To: spindle design
Subject: kick-off, water-cooled spindle motor for CNC routers

Our router customers cut wood, plastics, aluminium and stone on one machine and want a stronger spindle for it. We need a water-cooled spindle motor that holds the cutter directly. Plan for 2,000 a year at a factory cost of 600 euros or less.

**Fits the machine**
- The split bracket is bored 125 mm and grips 200 mm of length. The whole spindle must pass through it.
- No more than 420 mm from collet nut to hose fittings, and no more than 20 kg, for the Z axis.
- The inverter gives three-phase 380 V at up to 400 Hz.
- Customers own ER25 collets for shanks from 3 to 16 mm. The nut thread is M32 x 1.5.
- Hoses are 8 x 6 mm. The pump gives 3 litres a minute of inhibited water at up to 2 bar.

**Does the work**
- At least 5 kW for short heavy cuts and 3 kW steadily, at 21,000 rpm or more.
- Cutting loads act 35 mm ahead of the collet nut, nose down: 500 N sideways, 500 N in plunge, and up to 200 N of pull from spiral cutters.
- Run-out in the collet socket of 0.01 mm or less.

**Survives the shop**
- Enclosure IP54, against fine dust and spray.
- Water circuit tight at a 6 bar proof test. A leaking seal must not wet the winding unnoticed.
- If the pump stops and the water boils, nothing inside may come loose.
- No lubrication by the customer.

**Design reasoning**

Lengths along the spindle are measured from the front cap's face toward the rear.

**1. What the cutter asks of the shaft**
I size for 5.5 kW. At 400 turns a second that is 5,500 / (2π × 400) = 2.2 N m, which is small. The side load matters more. It acts 113.5 mm ahead of the middle of the front bearings, and the bearing pairs are 220 mm apart. The front pair therefore carries 500 × 333.5 / 220 = 758 N.

**2. One shaft for motor and cutter**
A separate motor coupled behind a bearing cartridge would be easier to repair. It needs at least one more bearing pair (30 mm) and a coupling (about 40 mm), which turns 376 mm into about 446 mm and breaks the 420 mm limit. A belt drive puts the motor beside the spindle, where it cannot pass through the bracket. So the rotor sits on the tool shaft, between the bearings.

**3. Speed from 400 Hz**
Four poles would give only 12,000 rpm, so the motor has two. The stator is 96 mm across with 24 slots and a 100 mm core, and the air gap is 0.4 mm. The cage has 16 copper bars of 4.5 mm, brazed into copper-chromium-zirconium rings. A die-cast cage is cheaper, but in the common casting alloy A380 I estimate 450 W of loss against 120 W, inside a rotor that the water does not reach. Pure aluminium would do better but needs a specialist caster.

**4. Bearings that pass over the nose**
The M32 thread leads to a 33 mm nose, and the front bearings must slide over it, so 35 mm is the next standard bore. Two 7007C in tandem take side load and plunge. Two 7205C face them at the rear. All have ceramic balls and come greased. Oil-air lubrication would run cooler, but it adds a supply unit, and both the cost aim and the no-lubrication rule speak against it.

**5. A body that grows more than its shaft**
The aluminium body outgrows the steel shaft by 214 × 11.5e-6 × 30 = 0.07 mm when both warm by 30 K. Rigidly set bearings would gain or lose load with every change. Twelve springs push the rear outer rings instead. Each gives 16.3 N/mm × 3.5 mm = 57 N, together 685 N. A 200 N pull and about 40 N of rotor weight leave some 445 N on the front pair. A pull beyond the springs' load closes a 0.15 mm gap, and the thrust ring then meets solid steel. If body and shaft both warm by 80 K, as when the water boils, the growth is 0.197 mm and closes the gap without any pull. The bearing load this causes must be worked out before release, and the gap widened if it is too high, but only so far that a hard pull still seats the ring before the front balls reach their low shoulder.

Both bearing housings are C45. In aluminium, the rear bore would open by 52 × 11.5e-6 × 40 = 0.024 mm over 40 K, more than the 0.01 to 0.02 mm that it is ground over size.

**6. Water round the stator**
Six ring channels, 22 mm wide and 2 mm deep, are turned into the jacket. Flats milled through the ribs, alternately top and bottom, lead the water from ring to ring. A helix would cool as well but must be milled all the way round; rings suit the cost aim. Water enters the foremost ring through a 178 mm long drilling and works back, so with the nose down the air leaves with it. The smallest section on the way is a 4.8 mm bore.

The jacket is 6061. In steel its 0.8 litres would add about 4 kg and take 17.4 kg past the 20 kg limit. A 2 mm stainless sleeve closes the channels and gives the bracket a hard surface. At 6 bar its hoop stress is 0.6 × 60.5 / 2 = 18 N/mm².

**7. Leaks that show**
An O-ring seals the sleeve at each end of the channels. Each water port crosses two joints, each with its own O-ring in a pocket. A groove leads from every pocket outward to the sleeve's rear seam, and spigot and pilot dam the way in. Uneven screw spacing lets the rear seat and cap go on only with the ports in line.

**8. A stator that stays put at boiling**
Over 80 K the jacket bore outgrows the core by 96 × 11.5e-6 × 80 = 0.088 mm. The shrink fit is at least 0.1 mm. As a middle value, 0.1 mm would leave 0.012 mm, which tolerances could use up. So core and bore are drawn at their loosest, and each may tighten the fit by 0.01 mm at most.

The upper limit of 0.12 mm comes from the sleeve. The last 0.02 mm adds at most 0.02 / 121 × 200,000 = 33 N/mm² to an estimated 150. With 18 from the 6 bar test that makes 201 N/mm², against the 205 that 304 stands before it yields. A margin of 4 on an estimate shows nothing yet: the 150 must be worked out exactly, and the sleeve needs a stronger steel if it comes out higher. This counts the sleeve's own shrink at the drawn 0.03 mm; 0.01 mm more would add up to 17 and pass the 205. Before release, 0.03 mm must become the most that this fit may have. The model does not limit it yet.

**9. Chips at 400 turns a second**
A rubber lip on a 35 mm shaft would rub at 44 m/s, far too fast. The dust cover turns in a stepped gap instead, 0.3 mm radially and 0.4 mm axially. It also jams the locknut.

**10. Changing cutters**
The collet's 25.5 mm head springs through a 25 mm off-centre lip in the nut, so undoing the nut pulls the collet out. A drilled dimple balances the lip. Flats 30 mm across take the second wrench. Behind the taper, an 18 mm bore makes room for 16 mm shanks.

**Making it, at 2,000 a year**
- Sleeve, jacket, housings, caps, nuts and rings: turned, then drilled or milled where needed. No casting tools to pay for.
- Shaft: turned, milled, nitrided, ground. Socket and journals need grinding stock and wheel reliefs.
- Bearing seats: ground in one holding with their spigots.
- Cores: stamped from 0.35 mm sheet and interlocked. The stator core is then ground outside, and the jacket fine-bored for it after anodising, each within 0.01 mm.
- Slot liners and wedges: polyester film, cut and folded hot.
- Cage: sawn bars, turned and drilled rings, 0.1 mm of play for the braze.
- Balance rings: twelve M3 holes each, for correction screws.

**Bought**
Bearings, collet, rear locknut, O-rings, hose fittings and their sealing rings, power socket, screws, earth washer.

**Putting it together**
1. Put the O-rings on the jacket, shrink the sleeve on up to the collar, and leak-test.
2. Line, wind, wedge and varnish the stator, keeping its outside bare; shrink it into the jacket. Grind the clamp surface, registers and end faces true to the stator bore.
3. Braze the cage; shrink it and the balance rings on the shaft; grind and balance.
4. Fit front housing, bearings, spacers, locknut, front cap and dust cover to the shaft.
5. Pass the rotor through the stator and tighten the six flange screws.
6. Measure the stack and grind the thrust ring to it. Load the rear seat with springs and ring, lay the port O-rings in the jacket, feed the leads through and bolt the seat on.
7. Add rear bearings, locknut and bearing cover.
8. Connect the leads to the socket in the rear cap; fit the other port O-rings, cap and fittings; run in; trim the balance at the dust cover; fit collet and nut.

**Check against the brief**
- 125 mm bracket, 200 mm grip: grip met. The sleeve is 225.8 mm long. Its diameter is drawn at 125 mm without a tolerance and still needs 125 mm as its upper limit; flange and rear cap are 124.6 mm, and the fittings stay inside that.
- Length: met, 376.5 mm from nut to fittings.
- Mass: met, 17.4 kg.
- Speed: about 23,500 rpm with an estimated 2% slip; to be tested under load.
- Power: to be tested, once the winding's turns for 380 V are worked out; the model does not give them. I expect 5.5 kW at 11 A for short cuts and about 3.7 kW at 8 A steadily.
- ER25 and M32 x 1.5: met in the drawn sizes; gauges confirm each shaft.
- Side load and plunge: to be tested for bearing life. Bending in the hollow nose is only about 16 N/mm² (500 N × 61 mm / 1,920 mm³ at the thread relief). Even tripled for the notch, that is far below the roughly 400 that 42CrMo4 endures in rotating bending.
- Pull: met, with about 445 N left on the front pair.
- Run-out: to be tested.
- 3 litres a minute at 2 bar: to be tested. At an estimated 700 W the water warms by 3.3 K. Hoses: met, the fittings take 8 x 6 mm.
- 6 bar: to be tested on every spindle, port joints included. The pressure adds 18 N/mm² to the sleeve's stress, and the sleeve's own shrink still needs its upper limit, as its estimated stress needs an exact sum.
- Leak warning: to be tested. The weep grooves give a port leak a way out; a trial leak must show that none goes inward.
- Boiling: to be tested. The least shrink of 0.1 mm against 0.088 mm of growth leaves at least 0.012 mm. The bearing load with the thrust ring's gap closed is still open.
- IP54: to be tested.
- No lubrication: met, the customer has nothing to grease. How long the grease lasts at full speed is to be tested.
- Cost: not costed; a costing against the 600 euros is due before release. Turned ring channels, greased bearings and the absence of casting tools serve it.

**Trade-offs I accept**
- The long drilling has only 2.5 mm of wall to the channels and 3 mm to the stator bore, so it must run straight.
- The stator's shrink also stretches the sleeve, to an estimated 150 N/mm² cold at 0.1 mm and up to 183 at 0.12 mm. The 6 bar test leaves little in hand, and this point stays open until the estimate is replaced.
- Stator core and jacket bore are each held to 0.01 mm at 96 mm across, so both must be gauged at 20 °C.
- Each thrust ring is ground to its own spindle, and bearing pairs are picked to suit the journals. That costs time on every unit.

design.py (build123d, millimetres) builds the pieces and their assembly, and ends with product, the parts list, where each made piece names the folder of its shop programs. Its other words: bodies: what moves as one, the first standing still; joins: how the copies of a body hold; joints: a tree, each at 0 in the pose drawn; after: joints that move first; holds_by: the pair that keeps a setting, or hand, or load; flexible: thin and springy; stops: copies that meet at the end of a range; springs: their two ends; order: each copy with the way it comes from, and how far; show: about six seconds of the product at work; stands: false if it is held, hung or bolted down; mounted: what a wall, door or bench holds; comes_out: pulls right out; along: threaded on before the wire is fixed; part_of: the larger machine; seat: steadied by a rider; in_place: wound, tied or threaded where it sits; yearly: how many are made in a year; spec: the ratings, loads, sizes and flows of such a product; turn: leaves its place by turning; harnesses: wires and cables with their ends, holds and runs, cut to length; tolerances: datums, sizes and fits that matter, by piece. Part 1 of 2:

FILE: design.py
"""Water-cooled CNC router spindle, 125 x 298, 5.5 kW, 380 V, 400 Hz, 24000 rpm, ER25."""
from math import cos, radians, tan

from build123d import *


# Pieces lie along z, nose toward -z. A size named ..._AT is measured from the front cap's face
# toward the rear; angles run from the top of the spindle.
BODY_D, BODY_L = 125, 298
END_D = BODY_D - 0.4  # flange and rear cap pass through the router's clamp
EDGE, LEAD_IN = 0.5, 1  # chamfers
RELIEF_W, RELIEF_DEEP = 2.5, 0.3  # run-out for threading tool and grinding wheel
PITCH, THREAD_DEEP = 1.5, 1.15  # all turned threads, and their reliefs
SLIP, SHRINK, SLEEVE_SHRINK = 0.02, 0.04, 0.03  # fits, on the diameter
FRONT_FIT, REAR_FIT = 0.006, 0.003  # over the bore that is marked on each P4 pair; the rings still grip at full speed
JOURNAL_BAND, SEAT_BAND = 0.006, 0.01  # how far the journals and the sliding seat may be under size
STATOR_SHRINK = 0.1  # the least, so that the aluminium jacket still grips when its water boils; this also tightens the sleeve
STATOR_BAND = 0.01  # how far the core may be over size and the jacket's bore under; the sleeve's stress allows no more
FACE_GAP, RING_GAP = 0.4, 0.3  # labyrinth
SEAM = 0.2  # the smallest chamfers and gaps
TAP_DRILL = {3: 2.5, 4: 3.3, 5: 4.2, 6: 5}
CLEARANCE = {3: 3.4, 5: 5.5}
SCREW, COUNTERBORE_D, SMALL_SCREW = 5, 9, 3

# Collet, DIN 6499 ER25
COLLET_D, COLLET_L, COLLET_BORE = 26, 34, 12
ER_MOUTH, ER_ANGLE, ER_GAUGE, HEAD_ANGLE = 25, 8, 11.7, 30
HEAD_FACE_D, HEAD_D, HEAD_L, GROOVE_D, GROOVE_W = 20.5, 25.5, 5, 22, 3.1
SLITS, SLIT_W, SLIT_L = 8, 0.5, 29  # from each end
ER_TAPER, HEAD_TAPER = 2 * tan(radians(ER_ANGLE)), 2 * tan(radians(HEAD_ANGLE))

# Collet nut, DIN 6499 ER25, M32 x 1.5
NUT_AT, NUT_D, NUT_L, NUT_FACE_D, NUT_BEVEL, NUT_BACK_EDGE = -50.5, 42, 20, 32, 3, 1.5
NOSE_THREAD, NOSE_THREAD_L, COLLET_SUNK = 32, 14, 0.3
NUT_SLOTS, NUT_SLOT_W, NUT_SLOT_L, NUT_SLOT_DEEP, NUT_ANGLE = 6, 7, 15, 2.2, 5
RECESS_D, RECESS_Z = 28.5, 3.2  # room for the collet's head
LIP_D, LIP_BORE, LIP_OFF, LIP_W, LIP_ANGLE = 25, 22.8, 1, 1.6, 150  # off-centre lip; the collet's head springs through
DIMPLE_D, DIMPLE_DEEP, DIMPLE_Z, DIMPLE_POINT = 4.5, 2.3, 15.5, 140  # balances the lip, on its thick side
COLLET_AT = NUT_AT + COLLET_SUNK
MOUTH_AT = COLLET_AT + ER_GAUGE
CUT_AT = NUT_AT - 35  # where a cutter meets the work

# Dust cover and front locknut, M35 x 1.5
DUST_AT, DUST_L, DUST_D, DUST_HUB_D, DUST_FOOT_D, DUST_HUB_L = -6, 7, 72, 49, 54, 2
TRIM_HOLES, TRIM_CIRCLE, TRIM_D, TRIM_DEEP = 12, 42, 2, 3  # for pin spanner and trim balancing
STEP_D = 66  # labyrinth step
LOCKNUT_D, LOCKNUT_L, LOCKNUT_CIRCLE = 51, 8, 43
PIN_HOLES, PIN_D, PIN_DEEP = 4, 4, 3.5  # for a pin spanner
LOCKNUT_AT = DUST_AT + DUST_L

# Bearings, ISO 15: two 7007C and two 7205C, tandem pairs back to back
FRONT_BORE, FRONT_OD, FRONT_W, FRONT_BALL, FRONT_BALLS = 35, 62, 14, 7.9, 16
FRONT_INNER_D, FRONT_OUTER_D, SPACER_L = 42, 56, 10  # abutments
REAR_BORE, REAR_OD, REAR_W, REAR_BALL, REAR_BALLS = 25, 52, 15, 7.9, 13
REAR_INNER_D, REAR_OUTER_D = 31, 45  # abutments
REAR_NUT_D, REAR_NUT_L, REAR_NUT_FACE = 38, 12, 33
JOURNAL_LEAD = 10  # degrees
FRONT_AT, REAR_AT = LOCKNUT_AT + LOCKNUT_L, 233
SHOULDER_AT, REAR_NUT_AT = FRONT_AT + 2 * FRONT_W + SPACER_L, REAR_AT + 2 * REAR_W

# Front cap and front housing
CAP_D, CAP_L, FLANGE_L = 100, 21, 17
CAP_THREAD, CAP_CIRCLE = 80, 59  # M80 x 1.5
TAKE_UP = 0.7  # behind the cap, as each bearing may be 0.25 narrow
FLANGE_SCREWS, FLANGE_CIRCLE, FLANGE_SINK = 6, 111, 5.5
JACK, JACK_L, JACK_ANGLES = 6, 16, (30, 210)  # nipped against the jacket
SPIGOT_D, SPIGOT_L, BAFFLE_L = 94, 14, 3.5
JACKET_AT = CAP_L + FLANGE_L

# Shaft
NOSE_D, FLATS, FLATS_END_AT = 33, 30, -11
SHANK_ROOM_D, SHANK_ROOM_DEEP = 18, 45  # room for the cutter's shank
CENTRE_D, TAIL_AT = 5, REAR_NUT_AT + REAR_NUT_L + 2
NOSE_AT = MOUTH_AT + NOSE_THREAD_L + RELIEF_W

# Two-pole motor with a brazed copper cage
CORE_AT, CORE_L, STATOR_D, STATOR_BORE, AIR_GAP = 84, 100, 96, 54, 0.4
SLOTS, SLOT_MOUTH, SLOT_TOP_R, SLOT_FLOOR_R, SLOT_CORNER, TOOTH_W = 24, 2.2, 27.8, 38.5, 1, 3.2
FILM_T, CUFF, WEDGE_LEG, WEDGE_CORNER = 0.25, 3, 4, 0.5
COIL_OD, COIL_ID, COIL_L, COIL_CORNER = 88, 58, 23, 4  # end windings
ROTOR_D, ROTOR_BORE = STATOR_BORE - 2 * AIR_GAP, 32
BARS, BAR_D, BAR_CIRCLE, BAR_SLIT, BAR_PLAY = 16, 4.5, 46, 1, 0.1
END_RING_OD, END_RING_ID, END_RING_L = 52.5, 39, 7
BAR_L = CORE_L + 2 * END_RING_L
BALANCE_D, BALANCE_T, BALANCE_HUB_D, BALANCE_L, BALANCE_HOLES, BALANCE_CIRCLE = 52, 6, 38, 14, 12, 46
ROTOR_AT, ROTOR_END_AT = CORE_AT - BALANCE_L, CORE_AT + CORE_L + BALANCE_L

# Rear cap
REAR_CAP_L, REAR_EDGE = 34, 0.8
PORT_R, PORT_ANGLES = 54, (155, 205)  # inlet, outlet
PORT_D, PORT_PITCH, PORT_DRILL, PORT_THREAD_L, PORT_DEEP = 9.728, 0.907, 8.8, 9, 12  # ISO 228 G1/8
STUD_L, WASHER_BORE, WASHER_D, WASHER_T = 7, 10.2, 14, 1  # fitting's thread and its DIN 7603 ring
CAVITY_D, CAVITY_DEEP = 92, 23
REAR_SCREWS, REAR_CIRCLE, REAR_SINK = 4, 108, 6
SEAT_ANGLES, CAP_ANGLES = (0, 100, 180, 260), (50, 135, 225, 310)  # uneven: they bolt on only with the waterways in line
SOCKET_R, SOCKET_HOLE, SOCKET_FLANGE, SOCKET_PITCH, SOCKET_T = 32, 20.5, 33, 25, 2.5
INSERT_D, CONTACT_D, CONTACT_L, CONTACT_PITCH, SOCKET_BACK, CUP_L = 17, 2.5, 30, 7, 10, 5
GASKET_W, GASKET_T, GASKET_SQUEEZE, LUG_T = 35, 1.5, 0.2, 0.8
EARTH, EARTH_R, EARTH_ANGLE, SMALL_THREAD_L, SMALL_DEEP = 4, 34, 270, 7.4, 8.5
LOCK_BORE, LOCK_D, LOCK_T = 4.1, 7.6, 0.9  # DIN 127 washer on the earth lug
REAR_CAP_AT = BODY_L - REAR_CAP_L
SOCKET_AT = BODY_L + GASKET_T - GASKET_SQUEEZE

# Rear seat, preload springs and bearing cover
SEAT_L, SEAT_FLANGE_L, SEAT_SPIGOT_D, SEAT_SPIGOT_L, SEAT_BOSS_D = 49, 12, 96.5, 8, 64
PILOT_D, PILOT_L = CAVITY_D - 0.15, 3  # centres the rear cap and dams its joint
SPRINGS, SPRING_CIRCLE, POCKET_D = 12, 43, 6.5
SPRING_D, SPRING_WIRE, SPRING_COILS, SPRING_FREE, SPRING_L = 6, 1, 5, 14, 10.5  # 685 N together
THRUST_ID, THRUST_L = 35, 4
PULL_GAP = 0.15  # a harder pull seats the thrust ring before the front balls reach their low shoulder
LEAD_HOLE, LEAD_R = 9, 39
COVER_D, COVER_T, COVER_CUP_D, COVER_L, COVER_WALL, COVER_CIRCLE, COVER_SCREWS = 66, 3, 46, 14, 2, 59, 3
THRUST_AT, COVER_AT = REAR_AT - THRUST_L, REAR_CAP_AT + PILOT_L
SPRING_AT, SEAT_BORE_DEEP, POCKET_DEEP = THRUST_AT - SPRING_L, REAR_CAP_AT - THRUST_AT + PULL_GAP, SPRING_L - PULL_GAP

# Sleeve, and the water jacket inside it
SLEEVE_BORE, SLEEVE_L = 121, REAR_CAP_AT - JACKET_AT - SEAM
JACKET_D, JACKET_L = SLEEVE_BORE + SLEEVE_SHRINK, REAR_CAP_AT - SEAT_FLANGE_L - JACKET_AT
COLLAR_D, COLLAR_L = 123.2, 2  # stops the hot sleeve
SLEEVE_MOUTH, SLEEVE_LEAD = 122.6, 3  # 15 degree lead-in for the O-rings
CHANNELS, CHANNEL_W, CHANNEL_D, RIB_W, FIRST_CHANNEL = 6, 22, 117, 4, 30
CHANNEL_Z = [FIRST_CHANNEL + k * (CHANNEL_W + RIB_W) for k in range(CHANNELS)]
GATE_R, WATERWAY, WATERWAY_R, FEED_D = CHANNEL_D / 2 + 0.2, 5, 53.5, 4.8
GATES = [(z - RIB_W / 2, (-1) ** k) for k, z in enumerate(CHANNEL_Z[1:])]  # through the ribs, top and bottom in turn
FEED_Z = (CHANNEL_Z[0] + CHANNEL_W / 2, CHANNEL_Z[-1] + CHANNEL_W / 2)
SEAL_D, SEAL_CORD, SEAL_W, SEAL_Z = 118, 2, 3, (22, 187)  # the rings are stretched from a bore of 115
PORT_SEAL_D, PORT_SEAL_CORD, PORT_SEAL_DEEP = 6, 1.5, 1.15
PORT_POCKET_D = PORT_SEAL_D + 2 * PORT_SEAL_CORD
WEEP_W, WEEP_DEEP = 2, 0.3
JACKET_THREAD_L, JACKET_HOLE_DEEP = 15, 18

UP, DOWN = (Align.CENTER, Align.CENTER, Align.MIN), (Align.CENTER, Align.CENTER, Align.MAX)
FLIP = Rot(180, 0, 0)


def half_section(*corners):
    """The sketch of a turned piece. A corner is (diameter, z) or (diameter, z, chamfer)."""
    with BuildSketch(Plane.XZ) as sketch:
        Polygon(*[(d / 2, z) for d, z, *_ in corners], align=None)
        for d, z, size in (corner for corner in corners if len(corner) == 3):
            chamfer(sketch.vertices().sort_by_distance((d / 2, z))[0], size)
    return sketch.sketch


def groove(d_from, d_floor, d_to, z, width=RELIEF_W):
    """The corners of a groove from z on; a negative width runs toward the nose."""
    return [(d_from, z), (d_floor, z), (d_floor, z + width), (d_to, z + width)]


def around(radius, angles, z=0):
    return [Rot(0, 0, angle) * Pos(radius, 0, z) for angle in angles]


def tapped_hole(size, thread_l, depth):
    CounterBoreHole(TAP_DRILL[size] / 2, size / 2, thread_l, depth)


def seal_pocket():
    """A port O-ring's pocket. Its groove leads a weep away from the winding, out to the sleeve's seam."""
    Hole(PORT_POCKET_D / 2, PORT_SEAL_DEEP)
    Box(BODY_D / 2 - PORT_R, WEEP_W, WEEP_DEEP, align=(Align.MIN, Align.CENTER, Align.MAX), mode=Mode.SUBTRACT)


def make_sleeve():
    recess = COLLAR_D + SEAM
    with BuildPart() as sleeve:
        revolve(half_section((recess, 0), (BODY_D, 0, SEAM), (BODY_D, SLEEVE_L, SEAM), (SLEEVE_BORE, SLEEVE_L, SEAM),
                             (SLEEVE_BORE, COLLAR_L + SLEEVE_LEAD), (SLEEVE_MOUTH, COLLAR_L), (recess, COLLAR_L)), Axis.Z)
    return sleeve.part


def make_water_jacket():
    """The stator drops freely through the rear register. With the nose down it stands on the shoulder in the bore."""
    grooves = sorted([(z, SEAL_D, SEAL_W) for z in SEAL_Z] + [(z, CHANNEL_D, CHANNEL_W) for z in CHANNEL_Z])
    register = JACKET_L - SEAT_SPIGOT_L
    with BuildPart() as jacket:
        revolve(half_section((SPIGOT_D, 0, EDGE), (COLLAR_D, 0, SEAM), *groove(COLLAR_D, SLEEVE_BORE - 2 * RELIEF_DEEP, JACKET_D, COLLAR_L, SEAL_W),
                             *[corner for z, d, width in grooves for corner in groove(JACKET_D, d, JACKET_D, z, width)],
                             (JACKET_D, JACKET_L, EDGE), (SEAT_SPIGOT_D, JACKET_L, SEAM), (SEAT_SPIGOT_D, register - LEAD_IN), (STATOR_D, register - RELIEF_W),
                             *groove(STATOR_D, STATOR_D + 2 * RELIEF_DEEP, SPIGOT_D, CORE_AT - JACKET_AT + RELIEF_W, -RELIEF_W)), Axis.Z)
        with Locations(*[(side * (GATE_R + RIB_W), 0, z) for z, side in GATES]):
            Box(2 * RIB_W, JACKET_D, 2 * RIB_W, mode=Mode.SUBTRACT)
        for angle, z in zip(PORT_ANGLES, FEED_Z):  # waterways to the first and the last channel
            with Locations(*around(WATERWAY_R, [angle], JACKET_L)):
                Hole(WATERWAY / 2, JACKET_L - z + WATERWAY)
            with Locations(Rot(0, 0, angle) * Pos(WATERWAY_R, 0, z) * Rot(0, 90, 0)):
                Cylinder(FEED_D / 2, JACKET_D / 2 - WATERWAY_R, align=UP, mode=Mode.SUBTRACT)
        with Locations(*around(PORT_R, PORT_ANGLES, JACKET_L)):
            seal_pocket()
        with Locations(FLIP), PolarLocations(FLANGE_CIRCLE / 2, FLANGE_SCREWS):
            tapped_hole(SCREW, JACKET_THREAD_L, JACKET_HOLE_DEEP)
        with Locations(*around(REAR_CIRCLE / 2, SEAT_ANGLES, JACKET_L)):
            tapped_hole(SCREW, JACKET_THREAD_L, JACKET_HOLE_DEEP)
    return jacket.part


def make_front_housing():
    """z = 0 is the flange's front face. Housing seat for two 7007C."""
    nose, shoulder, end = FRONT_AT + TAKE_UP - CAP_L, SHOULDER_AT - CAP_L, FLANGE_L + SPIGOT_L
    spigot, baffle = SPIGOT_D - SLIP, FRONT_INNER_D + 2 * RING_GAP
    with BuildPart() as housing:
        revolve(half_section((FRONT_OD, nose, EDGE), (CAP_THREAD, nose, LEAD_IN),
                             *groove(CAP_THREAD, CAP_THREAD - 2 * THREAD_DEEP, END_D, -RELIEF_W)[:3], (END_D, 0, EDGE),
                             (END_D, FLANGE_L, SEAM), *groove(END_D, spigot - 2 * RELIEF_DEEP, spigot, FLANGE_L)[1:],
                             (spigot, end, LEAD_IN), (baffle, end), (baffle, end - BAFFLE_L), (FRONT_OUTER_D, end - BAFFLE_L),
                             *groove(FRONT_OUTER_D, FRONT_OD + 2 * RELIEF_DEEP, FRONT_OD, shoulder, -RELIEF_W)), Axis.Z)
        with Locations(FLIP), PolarLocations(FLANGE_CIRCLE / 2, FLANGE_SCREWS):
            CounterBoreHole(CLEARANCE[SCREW] / 2, COUNTERBORE_D / 2, FLANGE_SINK)
        with Locations(*around(FLANGE_CIRCLE / 2, JACK_ANGLES)), Locations(FLIP):
            CounterSinkHole(JACK / 2, JACK / 2 + EDGE, counter_sink_angle=90)
    return housing.part


def make_front_cap():
    """Screws on the housing's nose and clamps the outer rings."""
    step, floor, bore, end = STEP_D + 2 * RING_GAP, LOCKNUT_AT + FACE_GAP, LOCKNUT_D + 2 * RING_GAP, CAP_L - TAKE_UP
    with BuildPart() as cap:
        revolve(half_section((step, 0), (CAP_D, 0, EDGE), (CAP_D, end, EDGE), (CAP_THREAD, end, SEAM),
                             *groove(CAP_THREAD, CAP_THREAD + 2 * RELIEF_DEEP, FRONT_OUTER_D, FRONT_AT + RELIEF_W, -RELIEF_W),
                             (FRONT_OUTER_D, FRONT_AT - EDGE), (bore, FRONT_AT - EDGE), (bore, floor), (step, floor)), Axis.Z)
        with Locations(Pos(0, 0, floor) * FLIP), PolarLocations(CAP_CIRCLE / 2, PIN_HOLES):
            Hole(PIN_D / 2, PIN_DEEP)
    return cap.part


def make_dust_cover():
    """Slinger; it also jams the locknut."""
    back = -DUST_AT - FACE_GAP
    with BuildPart() as cover:
        revolve(half_section((FRONT_BORE, 0, SEAM), (DUST_HUB_D, 0), (DUST_FOOT_D, DUST_HUB_L), (DUST_D, DUST_HUB_L, LEAD_IN),
                             (DUST_D, back), (STEP_D, back), (STEP_D, DUST_L, SEAM), (FRONT_BORE, DUST_L, SEAM)), Axis.Z)
        with Locations(FLIP), PolarLocations(TRIM_CIRCLE / 2, TRIM_HOLES):
            Hole(TRIM_D / 2, TRIM_DEEP)
    return cover.part


def make_front_locknut():
    with BuildPart() as nut:
        revolve(half_section((FRONT_BORE, 0, SEAM), (LOCKNUT_D, 0, EDGE), (LOCKNUT_D, LOCKNUT_L - LEAD_IN),
                             (FRONT_INNER_D, LOCKNUT_L), (FRONT_BORE, LOCKNUT_L, SEAM)), Axis.Z)
        with Locations(FLIP), PolarLocations(LOCKNUT_CIRCLE / 2, PIN_HOLES):
            Hole(PIN_D / 2, PIN_DEEP)
    return nut.part


def ring(bore, outside, length, edge=0):
    with BuildPart() as plain:
        Cylinder(outside / 2, length, align=UP)
        Hole(bore / 2)
        if edge:
            chamfer(plain.edges().filter_by(GeomType.CIRCLE), edge)
    return plain.part


def make_inner_spacer():
    return ring(FRONT_BORE + 2 * SLIP, FRONT_INNER_D, SPACER_L, SEAM)


def make_outer_spacer():
    return ring(FRONT_OUTER_D, FRONT_OD - 2 * SLIP, SPACER_L, SEAM)


def make_shaft():
    """z = 0 lies in the front cap's face. DIN 6499 ER25 chuck, M32 x 1.5; journals for 7007C and 7205C."""
    front, seat, rear = FRONT_BORE + FRONT_FIT, ROTOR_BORE + SHRINK, REAR_BORE + REAR_FIT
    floor, lead = MOUTH_AT + SHANK_ROOM_DEEP, 2 * LEAD_IN * tan(radians(JOURNAL_LEAD))
    with BuildPart() as shaft:
        revolve(half_section(
            (ER_MOUTH, MOUTH_AT), (NOSE_THREAD, MOUTH_AT, LEAD_IN),
            *groove(NOSE_THREAD, NOSE_THREAD - 2 * THREAD_DEEP, NOSE_D, NOSE_AT - RELIEF_W),
            (NOSE_D, DUST_AT), (FRONT_BORE, DUST_AT + LEAD_IN),
            *groove(FRONT_BORE, FRONT_BORE - 2 * THREAD_DEEP, front - lead, FRONT_AT + LEAD_IN - RELIEF_W), (front, FRONT_AT + 2 * LEAD_IN),
            *groove(front, FRONT_BORE - 2 * RELIEF_DEEP, FRONT_INNER_D, SHOULDER_AT - RELIEF_W),
            *groove(FRONT_INNER_D, ROTOR_BORE - 2 * RELIEF_DEEP, seat, ROTOR_AT),
            (seat, ROTOR_END_AT), (REAR_INNER_D, ROTOR_END_AT + 2 * LEAD_IN),
            *groove(REAR_INNER_D, REAR_BORE - 2 * RELIEF_DEEP, rear, REAR_AT),
            (rear, REAR_NUT_AT - 2 * LEAD_IN), *groove(rear - lead, REAR_BORE - 2 * THREAD_DEEP, REAR_BORE, REAR_NUT_AT - LEAD_IN),
            (REAR_BORE, TAIL_AT, LEAD_IN), (CENTRE_D, TAIL_AT), (0, TAIL_AT - CENTRE_D / 2 / tan(radians(30))),
            (0, floor), (SHANK_ROOM_D, floor), (SHANK_ROOM_D, MOUTH_AT + (ER_MOUTH - SHANK_ROOM_D) / ER_TAPER)), Axis.Z)
        with Locations((0, 0, NOSE_AT)), PolarLocations(FLATS / 2, 2):
            Box(NOSE_D, NOSE_D, FLATS_END_AT - NOSE_AT, align=(Align.MIN, Align.CENTER, Align.MIN), mode=Mode.SUBTRACT)
    return shaft.part


def make_collet_nut(milled=True):
    """DIN 6499 ER25: a 30 degree seat, and a lip that clips into the collet's groove and draws it out."""
    lip, seat = RECESS_Z + RELIEF_W, HEAD_FACE_D + (RECESS_Z - COLLET_SUNK) * HEAD_TAPER
    with BuildPart() as nut:
        revolve(half_section((HEAD_FACE_D, 0), (NUT_FACE_D, 0), (NUT_D, NUT_BEVEL), (NUT_D, NUT_L, NUT_BACK_EDGE), (NOSE_THREAD, NUT_L, SEAM),
                             *groove(NOSE_THREAD, NOSE_THREAD + 2 * RELIEF_DEEP, LIP_BORE, lip + LIP_W + RELIEF_W, -RELIEF_W),
                             *groove(LIP_BORE, RECESS_D, seat, lip, -RELIEF_W), (HEAD_FACE_D, COLLET_SUNK)), Axis.Z)
        if milled:
            with Locations(*around(-LIP_OFF, [LIP_ANGLE], lip)):
                Cylinder(LIP_D / 2, LIP_W, align=UP, mode=Mode.SUBTRACT)
            with BuildSketch(*[place * Rot(0, 90, 0) for place in PolarLocations(NUT_D / 2 - NUT_SLOT_DEEP, NUT_SLOTS)]):
                SlotOverall(2 * NUT_SLOT_L, NUT_SLOT_W)
            extrude(amount=2 * NUT_SLOT_DEEP, mode=Mode.SUBTRACT)
            with Locations(*around(NUT_D / 2 - DIMPLE_DEEP, [LIP_ANGLE], DIMPLE_Z)), Locations(Rot(0, -90, 0)):
                Cylinder(DIMPLE_D / 2, 2 * DIMPLE_DEEP, align=DOWN, mode=Mode.SUBTRACT)
                Cone(DIMPLE_D / 2, 0, DIMPLE_D / 2 / tan(radians(DIMPLE_POINT / 2)), align=UP, mode=Mode.SUBTRACT)
    return nut.part


def slot_half(r):
    """Half the width of a stator slot between parallel teeth."""
    return r * tan(radians(180 / SLOTS)) - TOOTH_W / 2 / cos(radians(180 / SLOTS))


def slot_section(top, inset=0, top_corner=0):
    """A stator slot on the x axis, from the radius top outward, less a lining."""
    floor, side = SLOT_FLOOR_R - inset, inset / cos(radians(180 / SLOTS))
    with BuildSketch() as slot:
        Polygon(*[(r, way * (slot_half(r) - side)) for r, way in ((top, -1), (floor, -1), (floor, 1), (top, 1))], align=None)
        fillet(slot.vertices().group_by(Axis.X)[-1], SLOT_CORNER - inset)
        if top_corner:
            fillet(slot.vertices().group_by(Axis.X)[0], top_corner)
    return slot.sketch


def coil_sections():
    """The copper in a slot: between the wedge's legs, and beyond them."""
    return slot_section(SLOT_TOP_R + FILM_T, 2 * FILM_T, WEDGE_CORNER - FILM_T), slot_section(SLOT_TOP_R + WEDGE_LEG, FILM_T)


def make_stator_core(stock=0):
    slot = slot_section(SLOT_TOP_R)
    with BuildPart() as core:
        with BuildSketch():
            Circle((STATOR_D + STATOR_SHRINK) / 2 + stock)
            Circle(STATOR_BORE / 2 - stock, mode=Mode.SUBTRACT)
            with PolarLocations(0, SLOTS):
                add(slot, mode=Mode.SUBTRACT)
            with PolarLocations(STATOR_BORE / 2, SLOTS):
                Rectangle(SLOT_MOUTH, SLOT_MOUTH, mode=Mode.SUBTRACT)
        extrude(amount=CORE_L)
    return core.part


def make_slot_liner():
    outside, inside = slot_section(SLOT_TOP_R), slot_section(STATOR_BORE / 2, FILM_T)
    with BuildPart() as liner:
        with BuildSketch():
            add(outside)
            add(inside, mode=Mode.SUBTRACT)
        extrude(amount=CORE_L + 2 * CUFF)
    return liner.part


def make_slot_wedge():
    """A U of film that closes the slot; its legs lap inside the liner."""
    outside, copper = slot_section(SLOT_TOP_R, FILM_T, WEDGE_CORNER), coil_sections()
    with BuildPart() as wedge:
        with BuildSketch():
            add(outside)
            add(copper, mode=Mode.SUBTRACT)
        extrude(amount=CORE_L + 2 * CUFF)
    return wedge.part


def make_winding():
    """Three phases in star: the coil sides in the slots, and both end windings with their phase paper and lacing."""
    sides = coil_sections()
    with BuildPart() as winding:
        with BuildSketch(Plane.XZ), Locations(*[((COIL_OD + COIL_ID) / 4, z) for z in (-CUFF - COIL_L / 2, CORE_L + CUFF + COIL_L / 2)]):
            RectangleRounded((COIL_OD - COIL_ID) / 2, COIL_L, COIL_CORNER)
        revolve(axis=Axis.Z)
        for side, overhang in zip(sides, (CUFF - EDGE, CUFF + COIL_CORNER)):
            with BuildSketch(Plane.XY.offset(CORE_L / 2)), PolarLocations(0, SLOTS):
                add(side)
            extrude(amount=CORE_L / 2 + overhang, both=True)
    return winding.part


def make_rotor_core(stock=0):
    with BuildPart() as core:
        with BuildSketch():
            Circle(ROTOR_D / 2 + stock)
            Circle(ROTOR_BORE / 2 - stock, mode=Mode.SUBTRACT)
            with PolarLocations(BAR_CIRCLE / 2, BARS):
                Circle((BAR_D + BAR_PLAY) / 2, mode=Mode.SUBTRACT)
                Rectangle(BAR_D, BAR_SLIT, align=(Align.MIN, Align.CENTER), mode=Mode.SUBTRACT)
        extrude(amount=CORE_L)
    return core.part


def make_rotor_bar():
    with BuildPart() as bar:
        Cylinder(BAR_D / 2, BAR_L, align=UP)
    return bar.part


def make_end_ring():
    with BuildPart() as end:
        Cylinder(END_RING_OD / 2, END_RING_L, align=UP)
        Hole(END_RING_ID / 2)
        with PolarLocations(BAR_CIRCLE / 2, BARS):
            Hole((BAR_D + BAR_PLAY) / 2)
    return end.part


def make_balance_ring():
    """One of the rotor's two balancing planes; its holes take M3 set screws where the measured unbalance asks."""
    with BuildPart() as balance:
        revolve(half_section((ROTOR_BORE, 0, EDGE), (BALANCE_D, 0, EDGE), (BALANCE_D, BALANCE_T, EDGE), (BALANCE_HUB_D, BALANCE_T),
                             (BALANCE_HUB_D, BALANCE_L, EDGE), (ROTOR_BORE, BALANCE_L, EDGE)), Axis.Z)
        with PolarLocations(BALANCE_CIRCLE / 2, BALANCE_HOLES):
            Hole(SMALL_SCREW / 2)
    return balance.part


def make_rear_seat():
    """z = 0 is the flange's rear face. Sliding seat, G6, for two 7205C."""
    bore, spigot, flange, baffle = REAR_OD + SLIP, SEAT_SPIGOT_D - SLIP, SLEEVE_BORE - RING_GAP, REAR_INNER_D + 1
    boss = -SEAT_FLANGE_L - SEAT_SPIGOT_L
    with BuildPart() as seat:
        revolve(half_section((baffle, -SEAT_L, EDGE), (SEAT_BOSS_D, -SEAT_L, LEAD_IN), (SEAT_BOSS_D, boss), (spigot, boss, EDGE),
                             *groove(spigot, spigot - 2 * RELIEF_DEEP, flange, -SEAT_FLANGE_L - RELIEF_W), (flange, 0, EDGE),
                             (PILOT_D, 0), (PILOT_D, PILOT_L, EDGE), (bore, PILOT_L, EDGE),
                             *groove(bore, REAR_OD + 2 * RELIEF_DEEP, baffle, RELIEF_W - SEAT_BORE_DEEP, -RELIEF_W)), Axis.Z)
        with Locations((0, 0, -SEAT_BORE_DEEP)), PolarLocations(SPRING_CIRCLE / 2, SPRINGS):
            Hole(POCKET_D / 2, POCKET_DEEP)
        with Locations(*around(REAR_CIRCLE / 2, SEAT_ANGLES)):
            CounterBoreHole(CLEARANCE[SCREW] / 2, COUNTERBORE_D / 2, REAR_SINK)
        with Locations(*around(REAR_CIRCLE / 2, CAP_ANGLES)):
            Hole(SCREW / 2)
        with Locations(*around(PORT_R, PORT_ANGLES)):
            Hole(WATERWAY / 2)
            seal_pocket()
        with Locations((0, 0, PILOT_L)), PolarLocations(COVER_CIRCLE / 2, COVER_SCREWS):
            tapped_hole(SMALL_SCREW, SMALL_THREAD_L, SMALL_DEEP)
        with Locations(Pos(-LEAD_R, 0, PILOT_L), Pos(-LEAD_R, 0, boss) * FLIP):
            CounterSinkHole(LEAD_HOLE / 2, LEAD_HOLE / 2 + LEAD_IN, counter_sink_angle=90)
    return seat.part


def make_thrust_ring():
    """Spreads the springs' push over the outer ring of the first rear bearing, and stops a pull on the tool."""
    outside = REAR_OD - SEAM
    with BuildPart() as thrust:
        revolve(half_section((THRUST_ID, 0, SEAM), (outside, 0, SEAM), (outside, THRUST_L, SEAM), (REAR_OUTER_D, THRUST_L),
                             (REAR_OUTER_D, THRUST_L - EDGE), (THRUST_ID, THRUST_L - EDGE)), Axis.Z)
    return thrust.part


def make_preload_spring():
    return ring(SPRING_D - 2 * SPRING_WIRE, SPRING_D, SPRING_L)


def make_bearing_cover():
    """Keeps the grease in and the leads off the turning locknut."""
    bore, floor = COVER_CUP_D - 2 * COVER_WALL, COVER_L - COVER_WALL
    with BuildPart() as cover:
        revolve(half_section((bore, 0, EDGE), (COVER_D, 0, SEAM), (COVER_D, COVER_T, EDGE), (COVER_CUP_D, COVER_T),
                             (COVER_CUP_D, COVER_L, LEAD_IN), (0, COVER_L), (0, floor), (bore, floor)), Axis.Z)
        with PolarLocations(COVER_CIRCLE / 2, COVER_SCREWS):
            Hole(CLEARANCE[SMALL_SCREW] / 2)
    return cover.part


def make_rear_cap():
    with BuildPart() as cap:
        revolve(half_section((CAVITY_D, 0, EDGE), (END_D, 0, SEAM), (END_D, REAR_CAP_L, REAR_EDGE), (0, REAR_CAP_L),
                             (0, CAVITY_DEEP), (CAVITY_D, CAVITY_DEEP)), Axis.Z)
        with Locations((0, 0, REAR_CAP_L)):
            with Locations(*around(REAR_CIRCLE / 2, CAP_ANGLES)):
                CounterBoreHole(CLEARANCE[SCREW] / 2, COUNTERBORE_D / 2, REAR_SINK)
            with Locations(*around(PORT_R, PORT_ANGLES)):  # G1/8 ports
                CounterBoreHole(PORT_DRILL / 2, PORT_D / 2, PORT_THREAD_L, PORT_DEEP)
                Hole(WATERWAY / 2)
            with Locations((SOCKET_R, 0)):
                Hole(SOCKET_HOLE / 2)
                with GridLocations(SOCKET_PITCH, SOCKET_PITCH, 2, 2):
                    tapped_hole(SMALL_SCREW, SMALL_THREAD_L, SMALL_DEEP)
        with Locations(*around(EARTH_R, [EARTH_ANGLE], CAVITY_DEEP)), Locations(FLIP):
            tapped_hole(EARTH, SMALL_THREAD_L, SMALL_DEEP)
    return cap.part


def make_socket_gasket():
    with BuildPart() as gasket:
        with BuildSketch():
            RectangleRounded(GASKET_W, GASKET_W, (GASKET_W - SOCKET_PITCH) / 2)
        extrude(amount=GASKET_T)
        Hole(SOCKET_HOLE / 2)
        with GridLocations(SOCKET_PITCH, SOCKET_PITCH, 2, 2):
            Hole(CLEARANCE[SMALL_SCREW] / 2)
    return gasket.part


# Bought parts
def make_collet():
    """DIN 6499 ER25, slit from both ends in turn."""
    body, tail = HEAD_L + GROOVE_W, ER_MOUTH - (COLLET_L - ER_GAUGE) * ER_TAPER
    with BuildPart() as collet:
        revolve(half_section((COLLET_BORE, 0), (HEAD_FACE_D, 0), (HEAD_D, (HEAD_D - HEAD_FACE_D) / HEAD_TAPER),
                             *groove(HEAD_D, GROOVE_D, ER_MOUTH + (ER_GAUGE - body) * ER_TAPER, HEAD_L, GROOVE_W),
                             (tail, COLLET_L), (COLLET_BORE, COLLET_L)), Axis.Z)
        for z, angle in ((0, 0), (COLLET_L - SLIT_L, 180 / SLITS)):
            with Locations((0, 0, z)), PolarLocations(COLLET_D / 3, SLITS, angle):
                Box(COLLET_D / 2, SLIT_W, SLIT_L, align=UP, mode=Mode.SUBTRACT)
    return collet.part


def make_outer_ring(bore, outside, width, ball):
    """Angular contact bearing; the thick face lies on z = 0."""
    mean = (bore + outside) / 2
    with BuildPart() as outer:
        revolve(half_section((mean + 0.4 * ball, 0), (outside, 0, 1), (outside, width, 1), (mean + 0.94 * ball, width),
                             (mean + 0.94 * ball, width / 2), (mean + 0.4 * ball, width / 2)), Axis.Z)
        with Locations((0, 0, width / 2)):
            Torus(mean / 2, 0.52 * ball, mode=Mode.SUBTRACT)
    return outer.part


def make_inner_ring(bore, outside, width, ball, balls):
    mean = (bore + outside) / 2
    with BuildPart() as inner:
        revolve(half_section((bore, 0, 1), (mean - 0.6 * ball, 0), (mean - 0.6 * ball, width), (bore, width, 1)), Axis.Z)
        with BuildSketch(Plane.XZ), Locations((mean / 2, width / 2)):  # the ball cage
            Rectangle(0.24 * ball, 0.86 * width)
        revolve(axis=Axis.Z)
        with Locations((0, 0, width / 2)), PolarLocations(mean / 2, balls):
            Sphere(ball / 2)
    return inner.part


def make_rear_locknut():
    with BuildPart() as nut:
        revolve(half_section((REAR_BORE, 0), (REAR_NUT_D, 0, (REAR_NUT_D - REAR_NUT_FACE) / 2), (REAR_NUT_D, REAR_NUT_L), (REAR_BORE, REAR_NUT_L)), Axis.Z)
        with PolarLocations(REAR_NUT_D / 2, 3, 60):  # spanner slots
            Box(4, 5, REAR_NUT_L, align=UP, mode=Mode.SUBTRACT)
        with Locations((0, 0, 7)), PolarLocations(REAR_NUT_D / 2, 3), Locations(Rot(0, 90, 0)):  # locking screws
            CounterBoreHole(1.5, 3, 1, 2)
    return nut.part


def make_cap_screw(d, length):
    head, key = {3: (5.5, 2.5), 4: (7, 3), 5: (8.5, 4)}[d]  # ISO 4762
    with BuildPart() as screw:
        revolve(half_section((0, -length), (d, -length, 0.12 * d), (d, 0), (head, 0), (head, d, 0.1 * d), (0, d)), Axis.Z)
        with BuildSketch(Plane.XY.offset(d)):
            RegularPolygon(key / 2, 6, major_radius=False)
        extrude(amount=-0.55 * d, mode=Mode.SUBTRACT)
    return screw.part


def make_set_screw(d, length, key):
    with BuildPart() as screw:
        revolve(half_section((0, -length), (d, -length, 0.1 * d), (d, 0), (0, 0)), Axis.Z)
        with BuildSketch():
            RegularPolygon(key / 2, 6, major_radius=False)
        extrude(amount=-d, mode=Mode.SUBTRACT)
    return screw.part


def make_lock_washer():
    with BuildPart() as washer:
        Cylinder(LOCK_D / 2, LOCK_T, align=UP)
        Hole(LOCK_BORE / 2)
        with Locations((LOCK_D / 2, 0)):
            Box(LOCK_D / 2, SEAM, LOCK_T, align=UP, mode=Mode.SUBTRACT)
    return washer.part


def make_o_ring(bore, cord):
    with BuildPart() as seal:
        Torus((bore + cord) / 2, cord / 2)
    return seal.part


def make_hose_fitting():
    """G1/8 male, with a union nut for hose 8 x 6; z = 0 lies on its sealing ring."""
    hexagon, collar, neck, nut, dome, top, hose = 14, 5, 12, 14, 23, 27, 8
    with BuildPart() as fitting:
        revolve(half_section((0, -STUD_L), (PORT_D, -STUD_L, EDGE), (PORT_D, 0), (neck, 0), (neck, dome), (hexagon - EDGE, dome),
                             (hose + 2, top), (0, top)), Axis.Z)
        for z, height in ((0, collar), (nut, dome - nut)):
            with BuildSketch(Plane.XY.offset(z)):
                RegularPolygon(hexagon / 2, 6, major_radius=False, rotation=30)
            extrude(amount=height)
        with Locations((0, 0, top)):
            CounterBoreHole(WATERWAY / 2, hose / 2, top - nut)
    return fitting.part


def make_socket_shell():
    barrel, length, back = 22, 17, 20
    with BuildPart() as shell:
        with BuildSketch():
            RectangleRounded(SOCKET_FLANGE, SOCKET_FLANGE, (SOCKET_FLANGE - SOCKET_PITCH) / 2)
        extrude(amount=SOCKET_T)
        Cylinder(barrel / 2, length, align=UP)
        Cylinder(back / 2, SOCKET_BACK, align=DOWN)
        Hole(INSERT_D / 2)
        with GridLocations(SOCKET_PITCH, SOCKET_PITCH, 2, 2):
            Hole(CLEARANCE[SMALL_SCREW] / 2)
    return shell.part


def make_socket_insert():
    with BuildPart() as insert:
        with Locations((0, 0, -SOCKET_BACK)):
            Cylinder(INSERT_D / 2, SOCKET_BACK + 2 * SOCKET_T, align=UP)
        with GridLocations(CONTACT_PITCH, CONTACT_PITCH, 2, 2):
            Hole(CONTACT_D / 2)
    return insert.part


def make_socket_pins():
    with BuildPart() as pins:
        with Locations((0, 0, -SOCKET_BACK - CUP_L)), GridLocations(CONTACT_PITCH, CONTACT_PITCH, 2, 2):
            Cylinder(CONTACT_D / 2, CONTACT_L, align=UP)
    return pins.part


def at(z, radius=0, angle=0):
    return Plane((0, 0, BODY_D / 2), x_dir=(0, 0, 1), z_dir=(0, 1, 0)).location * Rot(0, 0, angle) * Pos(radius, 0, z)


def circle_at(z, circle, count, start=0):
    return [at(z, circle / 2, start + 360 / count * k) for k in range(count)]


def point(place):
    return [round(v, 2) for v in place.position]


def copies(name, count):
    return [f"{name}-{k + 1}" for k in range(count)]


def thread(male, d, start, end, pitch=PITCH):
    return {"male": male, "d": d, "pitch": pitch, "from": [0, 0, start], "to": [0, 0, end]}


def put(way, travel, *names):
    return {"put": list(names), "from": way, "travel": travel}

FRONT, REAR = [0, -1, 0], [0, 1, 0]
SOCKET = at(SOCKET_AT, SOCKET_R)
LIP = Plane(at(NUT_AT + RECESS_Z + RELIEF_W + LIP_W / 2, LIP_D / 2 - LIP_OFF, NUT_ANGLE + LIP_ANGLE))
SQUARE = [(1, -1), (1, 1), (-1, 1), (-1, -1)]
CUPS = [point(SOCKET * Pos(x * CONTACT_PITCH / 2, y * CONTACT_PITCH / 2, -SOCKET_BACK - CUP_L)) for x, y in SQUARE]
LEADS_AT, FLOOR_AT = CORE_AT + CORE_L + CUFF + COIL_L, REAR_CAP_AT + CAVITY_DEEP

if __name__ == "__main__":
    front_outer = make_outer_ring(FRONT_BORE, FRONT_OD, FRONT_W, FRONT_BALL)
    front_inner = make_inner_ring(FRONT_BORE, FRONT_OD, FRONT_W, FRONT_BALL, FRONT_BALLS)
    rear_outer = make_outer_ring(REAR_BORE, REAR_OD, REAR_W, REAR_BALL)
    rear_inner = make_inner_ring(REAR_BORE, REAR_OD, REAR_W, REAR_BALL, REAR_BALLS)
    front_pair, rear_pair = [at(FRONT_AT + FRONT_W) * FLIP, at(SHOULDER_AT) * FLIP], [at(REAR_AT), at(REAR_AT + REAR_W)]
    liner, wedge, spring, balance_ring = make_slot_liner(), make_slot_wedge(), make_preload_spring(), make_balance_ring()
    bar, end_ring = make_rotor_bar(), make_end_ring()
    jacket_seal, port_seal, fitting = make_o_ring(SEAL_D, SEAL_CORD), make_o_ring(PORT_SEAL_D, PORT_SEAL_CORD), make_hose_fitting()
    assembly = Compound(children=[
        at(JACKET_AT) * make_sleeve(),  # Sleeve-1
        at(JACKET_AT) * make_water_jacket(),  # Water jacket-1
        *[at(JACKET_AT + z + SEAL_W / 2) * jacket_seal for z in SEAL_Z],  # Jacket O-ring
        at(CORE_AT) * make_stator_core(),  # Stator core-1
        *[place * liner for place in circle_at(CORE_AT - CUFF, 0, SLOTS)],  # Slot liner
        *[place * wedge for place in circle_at(CORE_AT - CUFF, 0, SLOTS)],  # Slot wedge
        at(CORE_AT) * make_winding(),  # Winding-1
        at(0) * make_shaft(),  # Shaft-1
        at(CORE_AT) * make_rotor_core(),  # Rotor core-1
        *[place * bar for place in circle_at(CORE_AT - END_RING_L, BAR_CIRCLE, BARS)],  # Rotor bar
        *[at(z) * end_ring for z in (CORE_AT - END_RING_L, CORE_AT + CORE_L)],  # End ring
        at(ROTOR_AT) * balance_ring,  # Balance ring-1
        at(ROTOR_END_AT) * FLIP * balance_ring,  # Balance ring-2
        at(CAP_L) * make_front_housing(),  # Front housing-1
        *[place * FLIP * make_cap_screw(SCREW, 25) for place in circle_at(CAP_L + FLANGE_SINK, FLANGE_CIRCLE, FLANGE_SCREWS)],  # Flange screw
        *[at(JACKET_AT - JACK_L, FLANGE_CIRCLE / 2, angle) * FLIP * make_set_screw(JACK, JACK_L, 3) for angle in JACK_ANGLES],  # Jacking screw
        *[place * front_outer for place in front_pair],  # Front bearing outer ring
        *[place * front_inner for place in front_pair],  # Front bearing inner ring
        at(FRONT_AT + FRONT_W) * make_inner_spacer(),  # Inner spacer-1
        at(FRONT_AT + FRONT_W) * make_outer_spacer(),  # Outer spacer-1
        at(LOCKNUT_AT) * make_front_locknut(),  # Front locknut-1
        at(0) * make_front_cap(),  # Front cap-1
        at(DUST_AT, 0, NUT_ANGLE) * make_dust_cover(),  # Dust cover-1
        at(COLLET_AT) * make_collet(),  # Collet-1
        at(NUT_AT, 0, NUT_ANGLE) * make_collet_nut(),  # Collet nut-1
        at(REAR_CAP_AT) * make_rear_seat(),  # Rear seat-1
        *[at(REAR_CAP_AT - REAR_SINK, REAR_CIRCLE / 2, angle) * make_cap_screw(SCREW, 16) for angle in SEAT_ANGLES],  # Seat screw
        *[place * spring for place in circle_at(SPRING_AT, SPRING_CIRCLE, SPRINGS)],  # Preload spring
        at(THRUST_AT) * make_thrust_ring(),  # Thrust ring-1
        *[place * rear_outer for place in rear_pair],  # Rear bearing outer ring
        *[place * rear_inner for place in rear_pair],  # Rear bearing inner ring
        at(REAR_NUT_AT) * make_rear_locknut(),  # Rear locknut-1
        at(COVER_AT) * make_bearing_cover(),  # Bearing cover-1
        *[place * make_cap_screw(SMALL_SCREW, 8) for place in circle_at(COVER_AT + COVER_T, COVER_CIRCLE, COVER_SCREWS)],  # Cover screw
        *[at(z - PORT_SEAL_DEEP / 2, PORT_R, angle) * port_seal for z in (JACKET_AT + JACKET_L, REAR_CAP_AT) for angle in PORT_ANGLES],  # Port O-ring
        at(REAR_CAP_AT) * make_rear_cap(),  # Rear cap-1
        *[at(BODY_L - REAR_SINK, REAR_CIRCLE / 2, angle) * make_cap_screw(SCREW, 35) for angle in CAP_ANGLES],  # Rear cap screw
        *[at(BODY_L, PORT_R, angle) * ring(WASHER_BORE, WASHER_D, WASHER_T) for angle in PORT_ANGLES],  # Sealing ring
        *[at(BODY_L + WASHER_T, PORT_R, angle) * fitting for angle in PORT_ANGLES],  # Hose fitting
        at(BODY_L, SOCKET_R) * make_socket_gasket(),  # Socket gasket-1
        SOCKET * make_socket_shell(),  # Socket shell-1
        SOCKET * make_socket_insert(),  # Socket insert-1
        SOCKET * make_socket_pins(),  # Socket pins-1
        *[SOCKET * Pos(x * SOCKET_PITCH / 2, y * SOCKET_PITCH / 2, SOCKET_T) * make_cap_screw(SMALL_SCREW, 10) for x, y in SQUARE],  # Socket screw
        at(FLOOR_AT - LUG_T, EARTH_R, EARTH_ANGLE) * FLIP * make_lock_washer(),  # Earth washer-1
        at(FLOOR_AT - LUG_T - LOCK_T, EARTH_R, EARTH_ANGLE) * FLIP * make_cap_screw(EARTH, 8),  # Earth screw-1
    ])

FRONT_BEARING = {"bought": "angular contact bearing 7007C, 35 x 62 x 14, 15 deg, P4, ceramic balls, greased, matched DT pair",
                 "material": "bearing steel 100Cr6", "finish": "ground steel"}
REAR_BEARING = {**FRONT_BEARING, "bought": "angular contact bearing 7205C, 25 x 52 x 15, 15 deg, P4, ceramic balls, greased, matched DT pair"}
POWER_SOCKET = {"bought": "circular power connector size 20, square flange panel socket, 3 pins and earth, 500 V, 25 A"}
product = {
    "name": "Water-cooled CNC router spindle motor, 125 x 298, 5.5 kW, ER25",
    "yearly": 2000,
    "part_of": "CNC router",
    "stands": False,
    "mounted": ["Sleeve-1"],
    "pieces": {
        "Sleeve": {"folder": "sleeve", "material": "stainless steel 304", "finish": "stainless steel"},
        "Water jacket": {"folder": "water_jacket", "material": "aluminium 6061-T6", "finish": "anodised aluminium"},
        "Stator core": {"folder": "stator_core", "material": "electrical steel M270-35A", "finish": "steel"},  # varnished; it lies dry
        "Slot liner": {"folder": "slot_liner", "material": "polyester film", "finish": "white plastic"},
        "Slot wedge": {"folder": "slot_wedge", "material": "polyester film", "finish": "white plastic", "flexible": True},
        "Winding": {"folder": "winding", "material": "copper winding", "finish": "copper"},
        "Shaft": {"folder": "shaft", "material": "alloy steel 42CrMo4", "finish": "ground steel", "threads": [
            thread(True, NOSE_THREAD, MOUTH_AT, MOUTH_AT + NOSE_THREAD_L),
            thread(True, FRONT_BORE, DUST_AT, FRONT_AT + LEAD_IN - RELIEF_W),
            thread(True, REAR_BORE, REAR_NUT_AT - LEAD_IN + RELIEF_W, TAIL_AT)]},
        "Rotor core": {"folder": "rotor_core", "material": "electrical steel M270-35A", "finish": "steel"},  # under clear lacquer; it lies dry
        "Rotor bar": {"folder": "rotor_bar", "material": "copper ETP", "finish": "copper"},  # 2% slip at 5.5 kW
        "End ring": {"folder": "end_ring", "material": "copper CuCr1Zr", "finish": "copper"},
        "Balance ring": {"folder": "balance_ring", "material": "alloy steel 42CrMo4", "finish": "blackened steel"},
        "Front housing": {"folder": "front_housing", "material": "steel C45", "finish": "nickel", "threads": [
            thread(True, CAP_THREAD, FRONT_AT + TAKE_UP - CAP_L, -RELIEF_W)]},
        "Inner spacer": {"folder": "inner_spacer", "material": "bearing steel 100Cr6", "finish": "ground steel"},
        "Outer spacer": {"folder": "outer_spacer", "material": "bearing steel 100Cr6", "finish": "ground steel"},
        "Front locknut": {"folder": "front_locknut", "material": "steel C45", "finish": "blackened steel", "threads": [
            thread(False, FRONT_BORE, 0, LOCKNUT_L)]},
        "Front cap": {"folder": "front_cap", "material": "steel C45", "finish": "nickel", "threads": [
            thread(False, CAP_THREAD, FRONT_AT + RELIEF_W, CAP_L - TAKE_UP)]},
        "Dust cover": {"folder": "dust_cover", "material": "steel C45", "finish": "blackened steel", "threads": [
            thread(False, FRONT_BORE, 0, DUST_L)]},
        "Collet nut": {"folder": "collet_nut", "material": "alloy steel 42CrMo4", "finish": "blackened steel", "threads": [
            thread(False, NOSE_THREAD, RECESS_Z + LIP_W + 2 * RELIEF_W, NUT_L)]},
        "Rear seat": {"folder": "rear_seat", "material": "steel C45", "finish": "nickel"},
        "Preload spring": {"folder": "preload_spring", "material": "spring steel", "finish": "steel"},
        "Thrust ring": {"folder": "thrust_ring", "material": "steel C45", "finish": "blackened steel"},
        "Bearing cover": {"folder": "bearing_cover", "material": "aluminium 6061-T6", "finish": "aluminium"},
        "Rear cap": {"folder": "rear_cap", "material": "aluminium 6061-T6", "finish": "#d8d0be anodised aluminium"},
        "Socket gasket": {"folder": "socket_gasket", "material": "rubber NBR", "finish": "black rubber"},
        "Collet": {"bought": "collet DIN 6499 B ER25, shanks 11 to 12, run-out 0.01", "material": "spring steel", "finish": "ground steel", "grams": 67},
        "Front bearing outer ring": {**FRONT_BEARING, "grams": 70},
        "Front bearing inner ring": {**FRONT_BEARING, "grams": 65},
        "Rear bearing outer ring": {**REAR_BEARING, "grams": 58},
        "Rear bearing inner ring": {**REAR_BEARING, "grams": 55},
        "Rear locknut": {"bought": "precision lock nut M25 x 1.5, 38 x 12, radial screws", "material": "alloy steel 42CrMo4", "finish": "blackened steel", "grams": 57,
                         "threads": [thread(False, REAR_BORE, 0, REAR_NUT_L)]},
        "Hose fitting": {"bought": "hose fitting G1/8 with union nut, hose 8 x 6, 10 bar", "material": "brass, nickel plated", "finish": "chrome", "grams": 24,
                         "threads": [thread(True, PORT_D, 0, -STUD_L, PORT_PITCH)]},
        "Sealing ring": {"bought": "flat sealing ring DIN 7603 10 x 14 x 1, aluminium", "material": "aluminium", "finish": "aluminium", "grams": 0.2},
        "Socket shell": {**POWER_SOCKET, "material": "zinc alloy, nickel plated", "finish": "chrome", "grams": 34},
        "Socket insert": {**POWER_SOCKET, "material": "PPS-GF40", "finish": "black plastic", "grams": 5},
        "Socket pins": {**POWER_SOCKET, "material": "brass, gold plated", "finish": "brass", "grams": 5},
        "Jacket O-ring": {"bought": "ORING 115x2", "material": "rubber EPDM"},
        "Port O-ring": {"bought": "ORING 6x1.5", "material": "rubber EPDM"},
        "Flange screw": {"bought": "ISO4762 M5x25", "finish": "blackened steel"},
        "Jacking screw": {"bought": "ISO4026 M6x16", "finish": "zinc steel"},
        "Seat screw": {"bought": "ISO4762 M5x16"},
        "Rear cap screw": {"bought": "ISO4762 M5x35"},
        "Cover screw": {"bought": "ISO4762 M3x8"},
        "Socket screw": {"bought": "ISO4762 M3x10"},
        "Earth screw": {"bought": "ISO4762 M4x8"},
        "Earth washer": {"bought": "spring lock washer M4, DIN 127 B, 4.1 x 7.6 x 0.9", "material": "zinc steel", "finish": "zinc steel", "grams": 0.2},
    },
    "tolerances": {
        "Shaft": {"datums": [[FRONT_BORE / 2, 0, FRONT_AT + FRONT_W], [FRONT_INNER_D / 2 - LEAD_IN, 0, SHOULDER_AT]],
                  "features": [{"at": [FRONT_BORE / 2, 0, FRONT_AT + FRONT_W], "size": [-JOURNAL_BAND, 0]},
                               {"at": [ROTOR_BORE / 2, 0, CORE_AT], "size": "js5"},
                               {"at": [REAR_BORE / 2, 0, REAR_AT + REAR_W], "size": [-JOURNAL_BAND, 0]}]},
        "Rear seat": {"datums": [[0, PORT_R, -SEAT_FLANGE_L], [0, SEAT_SPIGOT_D / 2, -SEAT_FLANGE_L - SEAT_SPIGOT_L / 2],
                                 [(REAR_CIRCLE + CLEARANCE[SCREW]) / 2, 0, LEAD_IN - SEAT_FLANGE_L]],
                      "features": [{"at": [REAR_OD / 2, 0, -REAR_W], "size": [-SEAT_BAND, 0]}]},
        "Water jacket": {"datums": [[STATOR_D / 2, 0, CORE_AT + CORE_L / 2 - JACKET_AT], [0, PORT_R, JACKET_L]],
                         "features": [{"at": [STATOR_D / 2, 0, CORE_AT + CORE_L / 2 - JACKET_AT], "size": [-STATOR_BAND, 0]}]},
        "Stator core": {"datums": [[(STATOR_D + STATOR_SHRINK) / 2, 0, CORE_L / 2], [STATOR_D / 2 - LEAD_IN, 0, 0]],
                        "features": [{"at": [(STATOR_D + STATOR_SHRINK) / 2, 0, CORE_L / 2], "size": [0, STATOR_BAND]}]},
    },
    "bodies": {
        "frame": ["Sleeve-1"],
        "rotor": ["Shaft-1", "Rotor core-1", *copies("Rotor bar", BARS), *copies("End ring", 2), *copies("Balance ring", 2),
                  *copies("Front bearing inner ring", 2), *copies("Rear bearing inner ring", 2), "Inner spacer-1", "Front locknut-1", "Rear locknut-1", "Dust cover-1"],
        "nut": ["Collet nut-1", "Collet-1"],  # the collet travels with the nut, but stops turning once it seats
    },
    "joins": [  # screws, front cap and dust cover also take thread locker, which is not listed
        ["Water jacket-1", "Sleeve-1", "press"], ["Stator core-1", "Water jacket-1", "press"],  # shrunk in
        *[[name, "Stator core-1", "glue"] for name in copies("Slot liner", SLOTS)],  # varnish
        *[["Winding-1", name, "glue"] for name in copies("Slot liner", SLOTS) + copies("Slot wedge", SLOTS)],
        *[[name, end, "solder"] for name in copies("Rotor bar", BARS) for end in copies("End ring", 2)],  # silver-brazed by torch
        *[[name, "Rotor core-1", "glue"] for name in copies("Rotor bar", BARS)],  # varnish, after brazing
        # Rotor core and balance rings are shrunk on, the bearings pressed on by their inner rings.
        *[["Shaft-1", name, "press"] for name in ["Rotor core-1", *copies("Balance ring", 2), *copies("Front bearing inner ring", 2), *copies("Rear bearing inner ring", 2)]],
        ["Collet-1", "Collet nut-1", "snap"],  # its slit head springs through the off-centre lip
        ["Socket insert-1", "Socket shell-1", "press"],  # held in its shell as sold
    ],
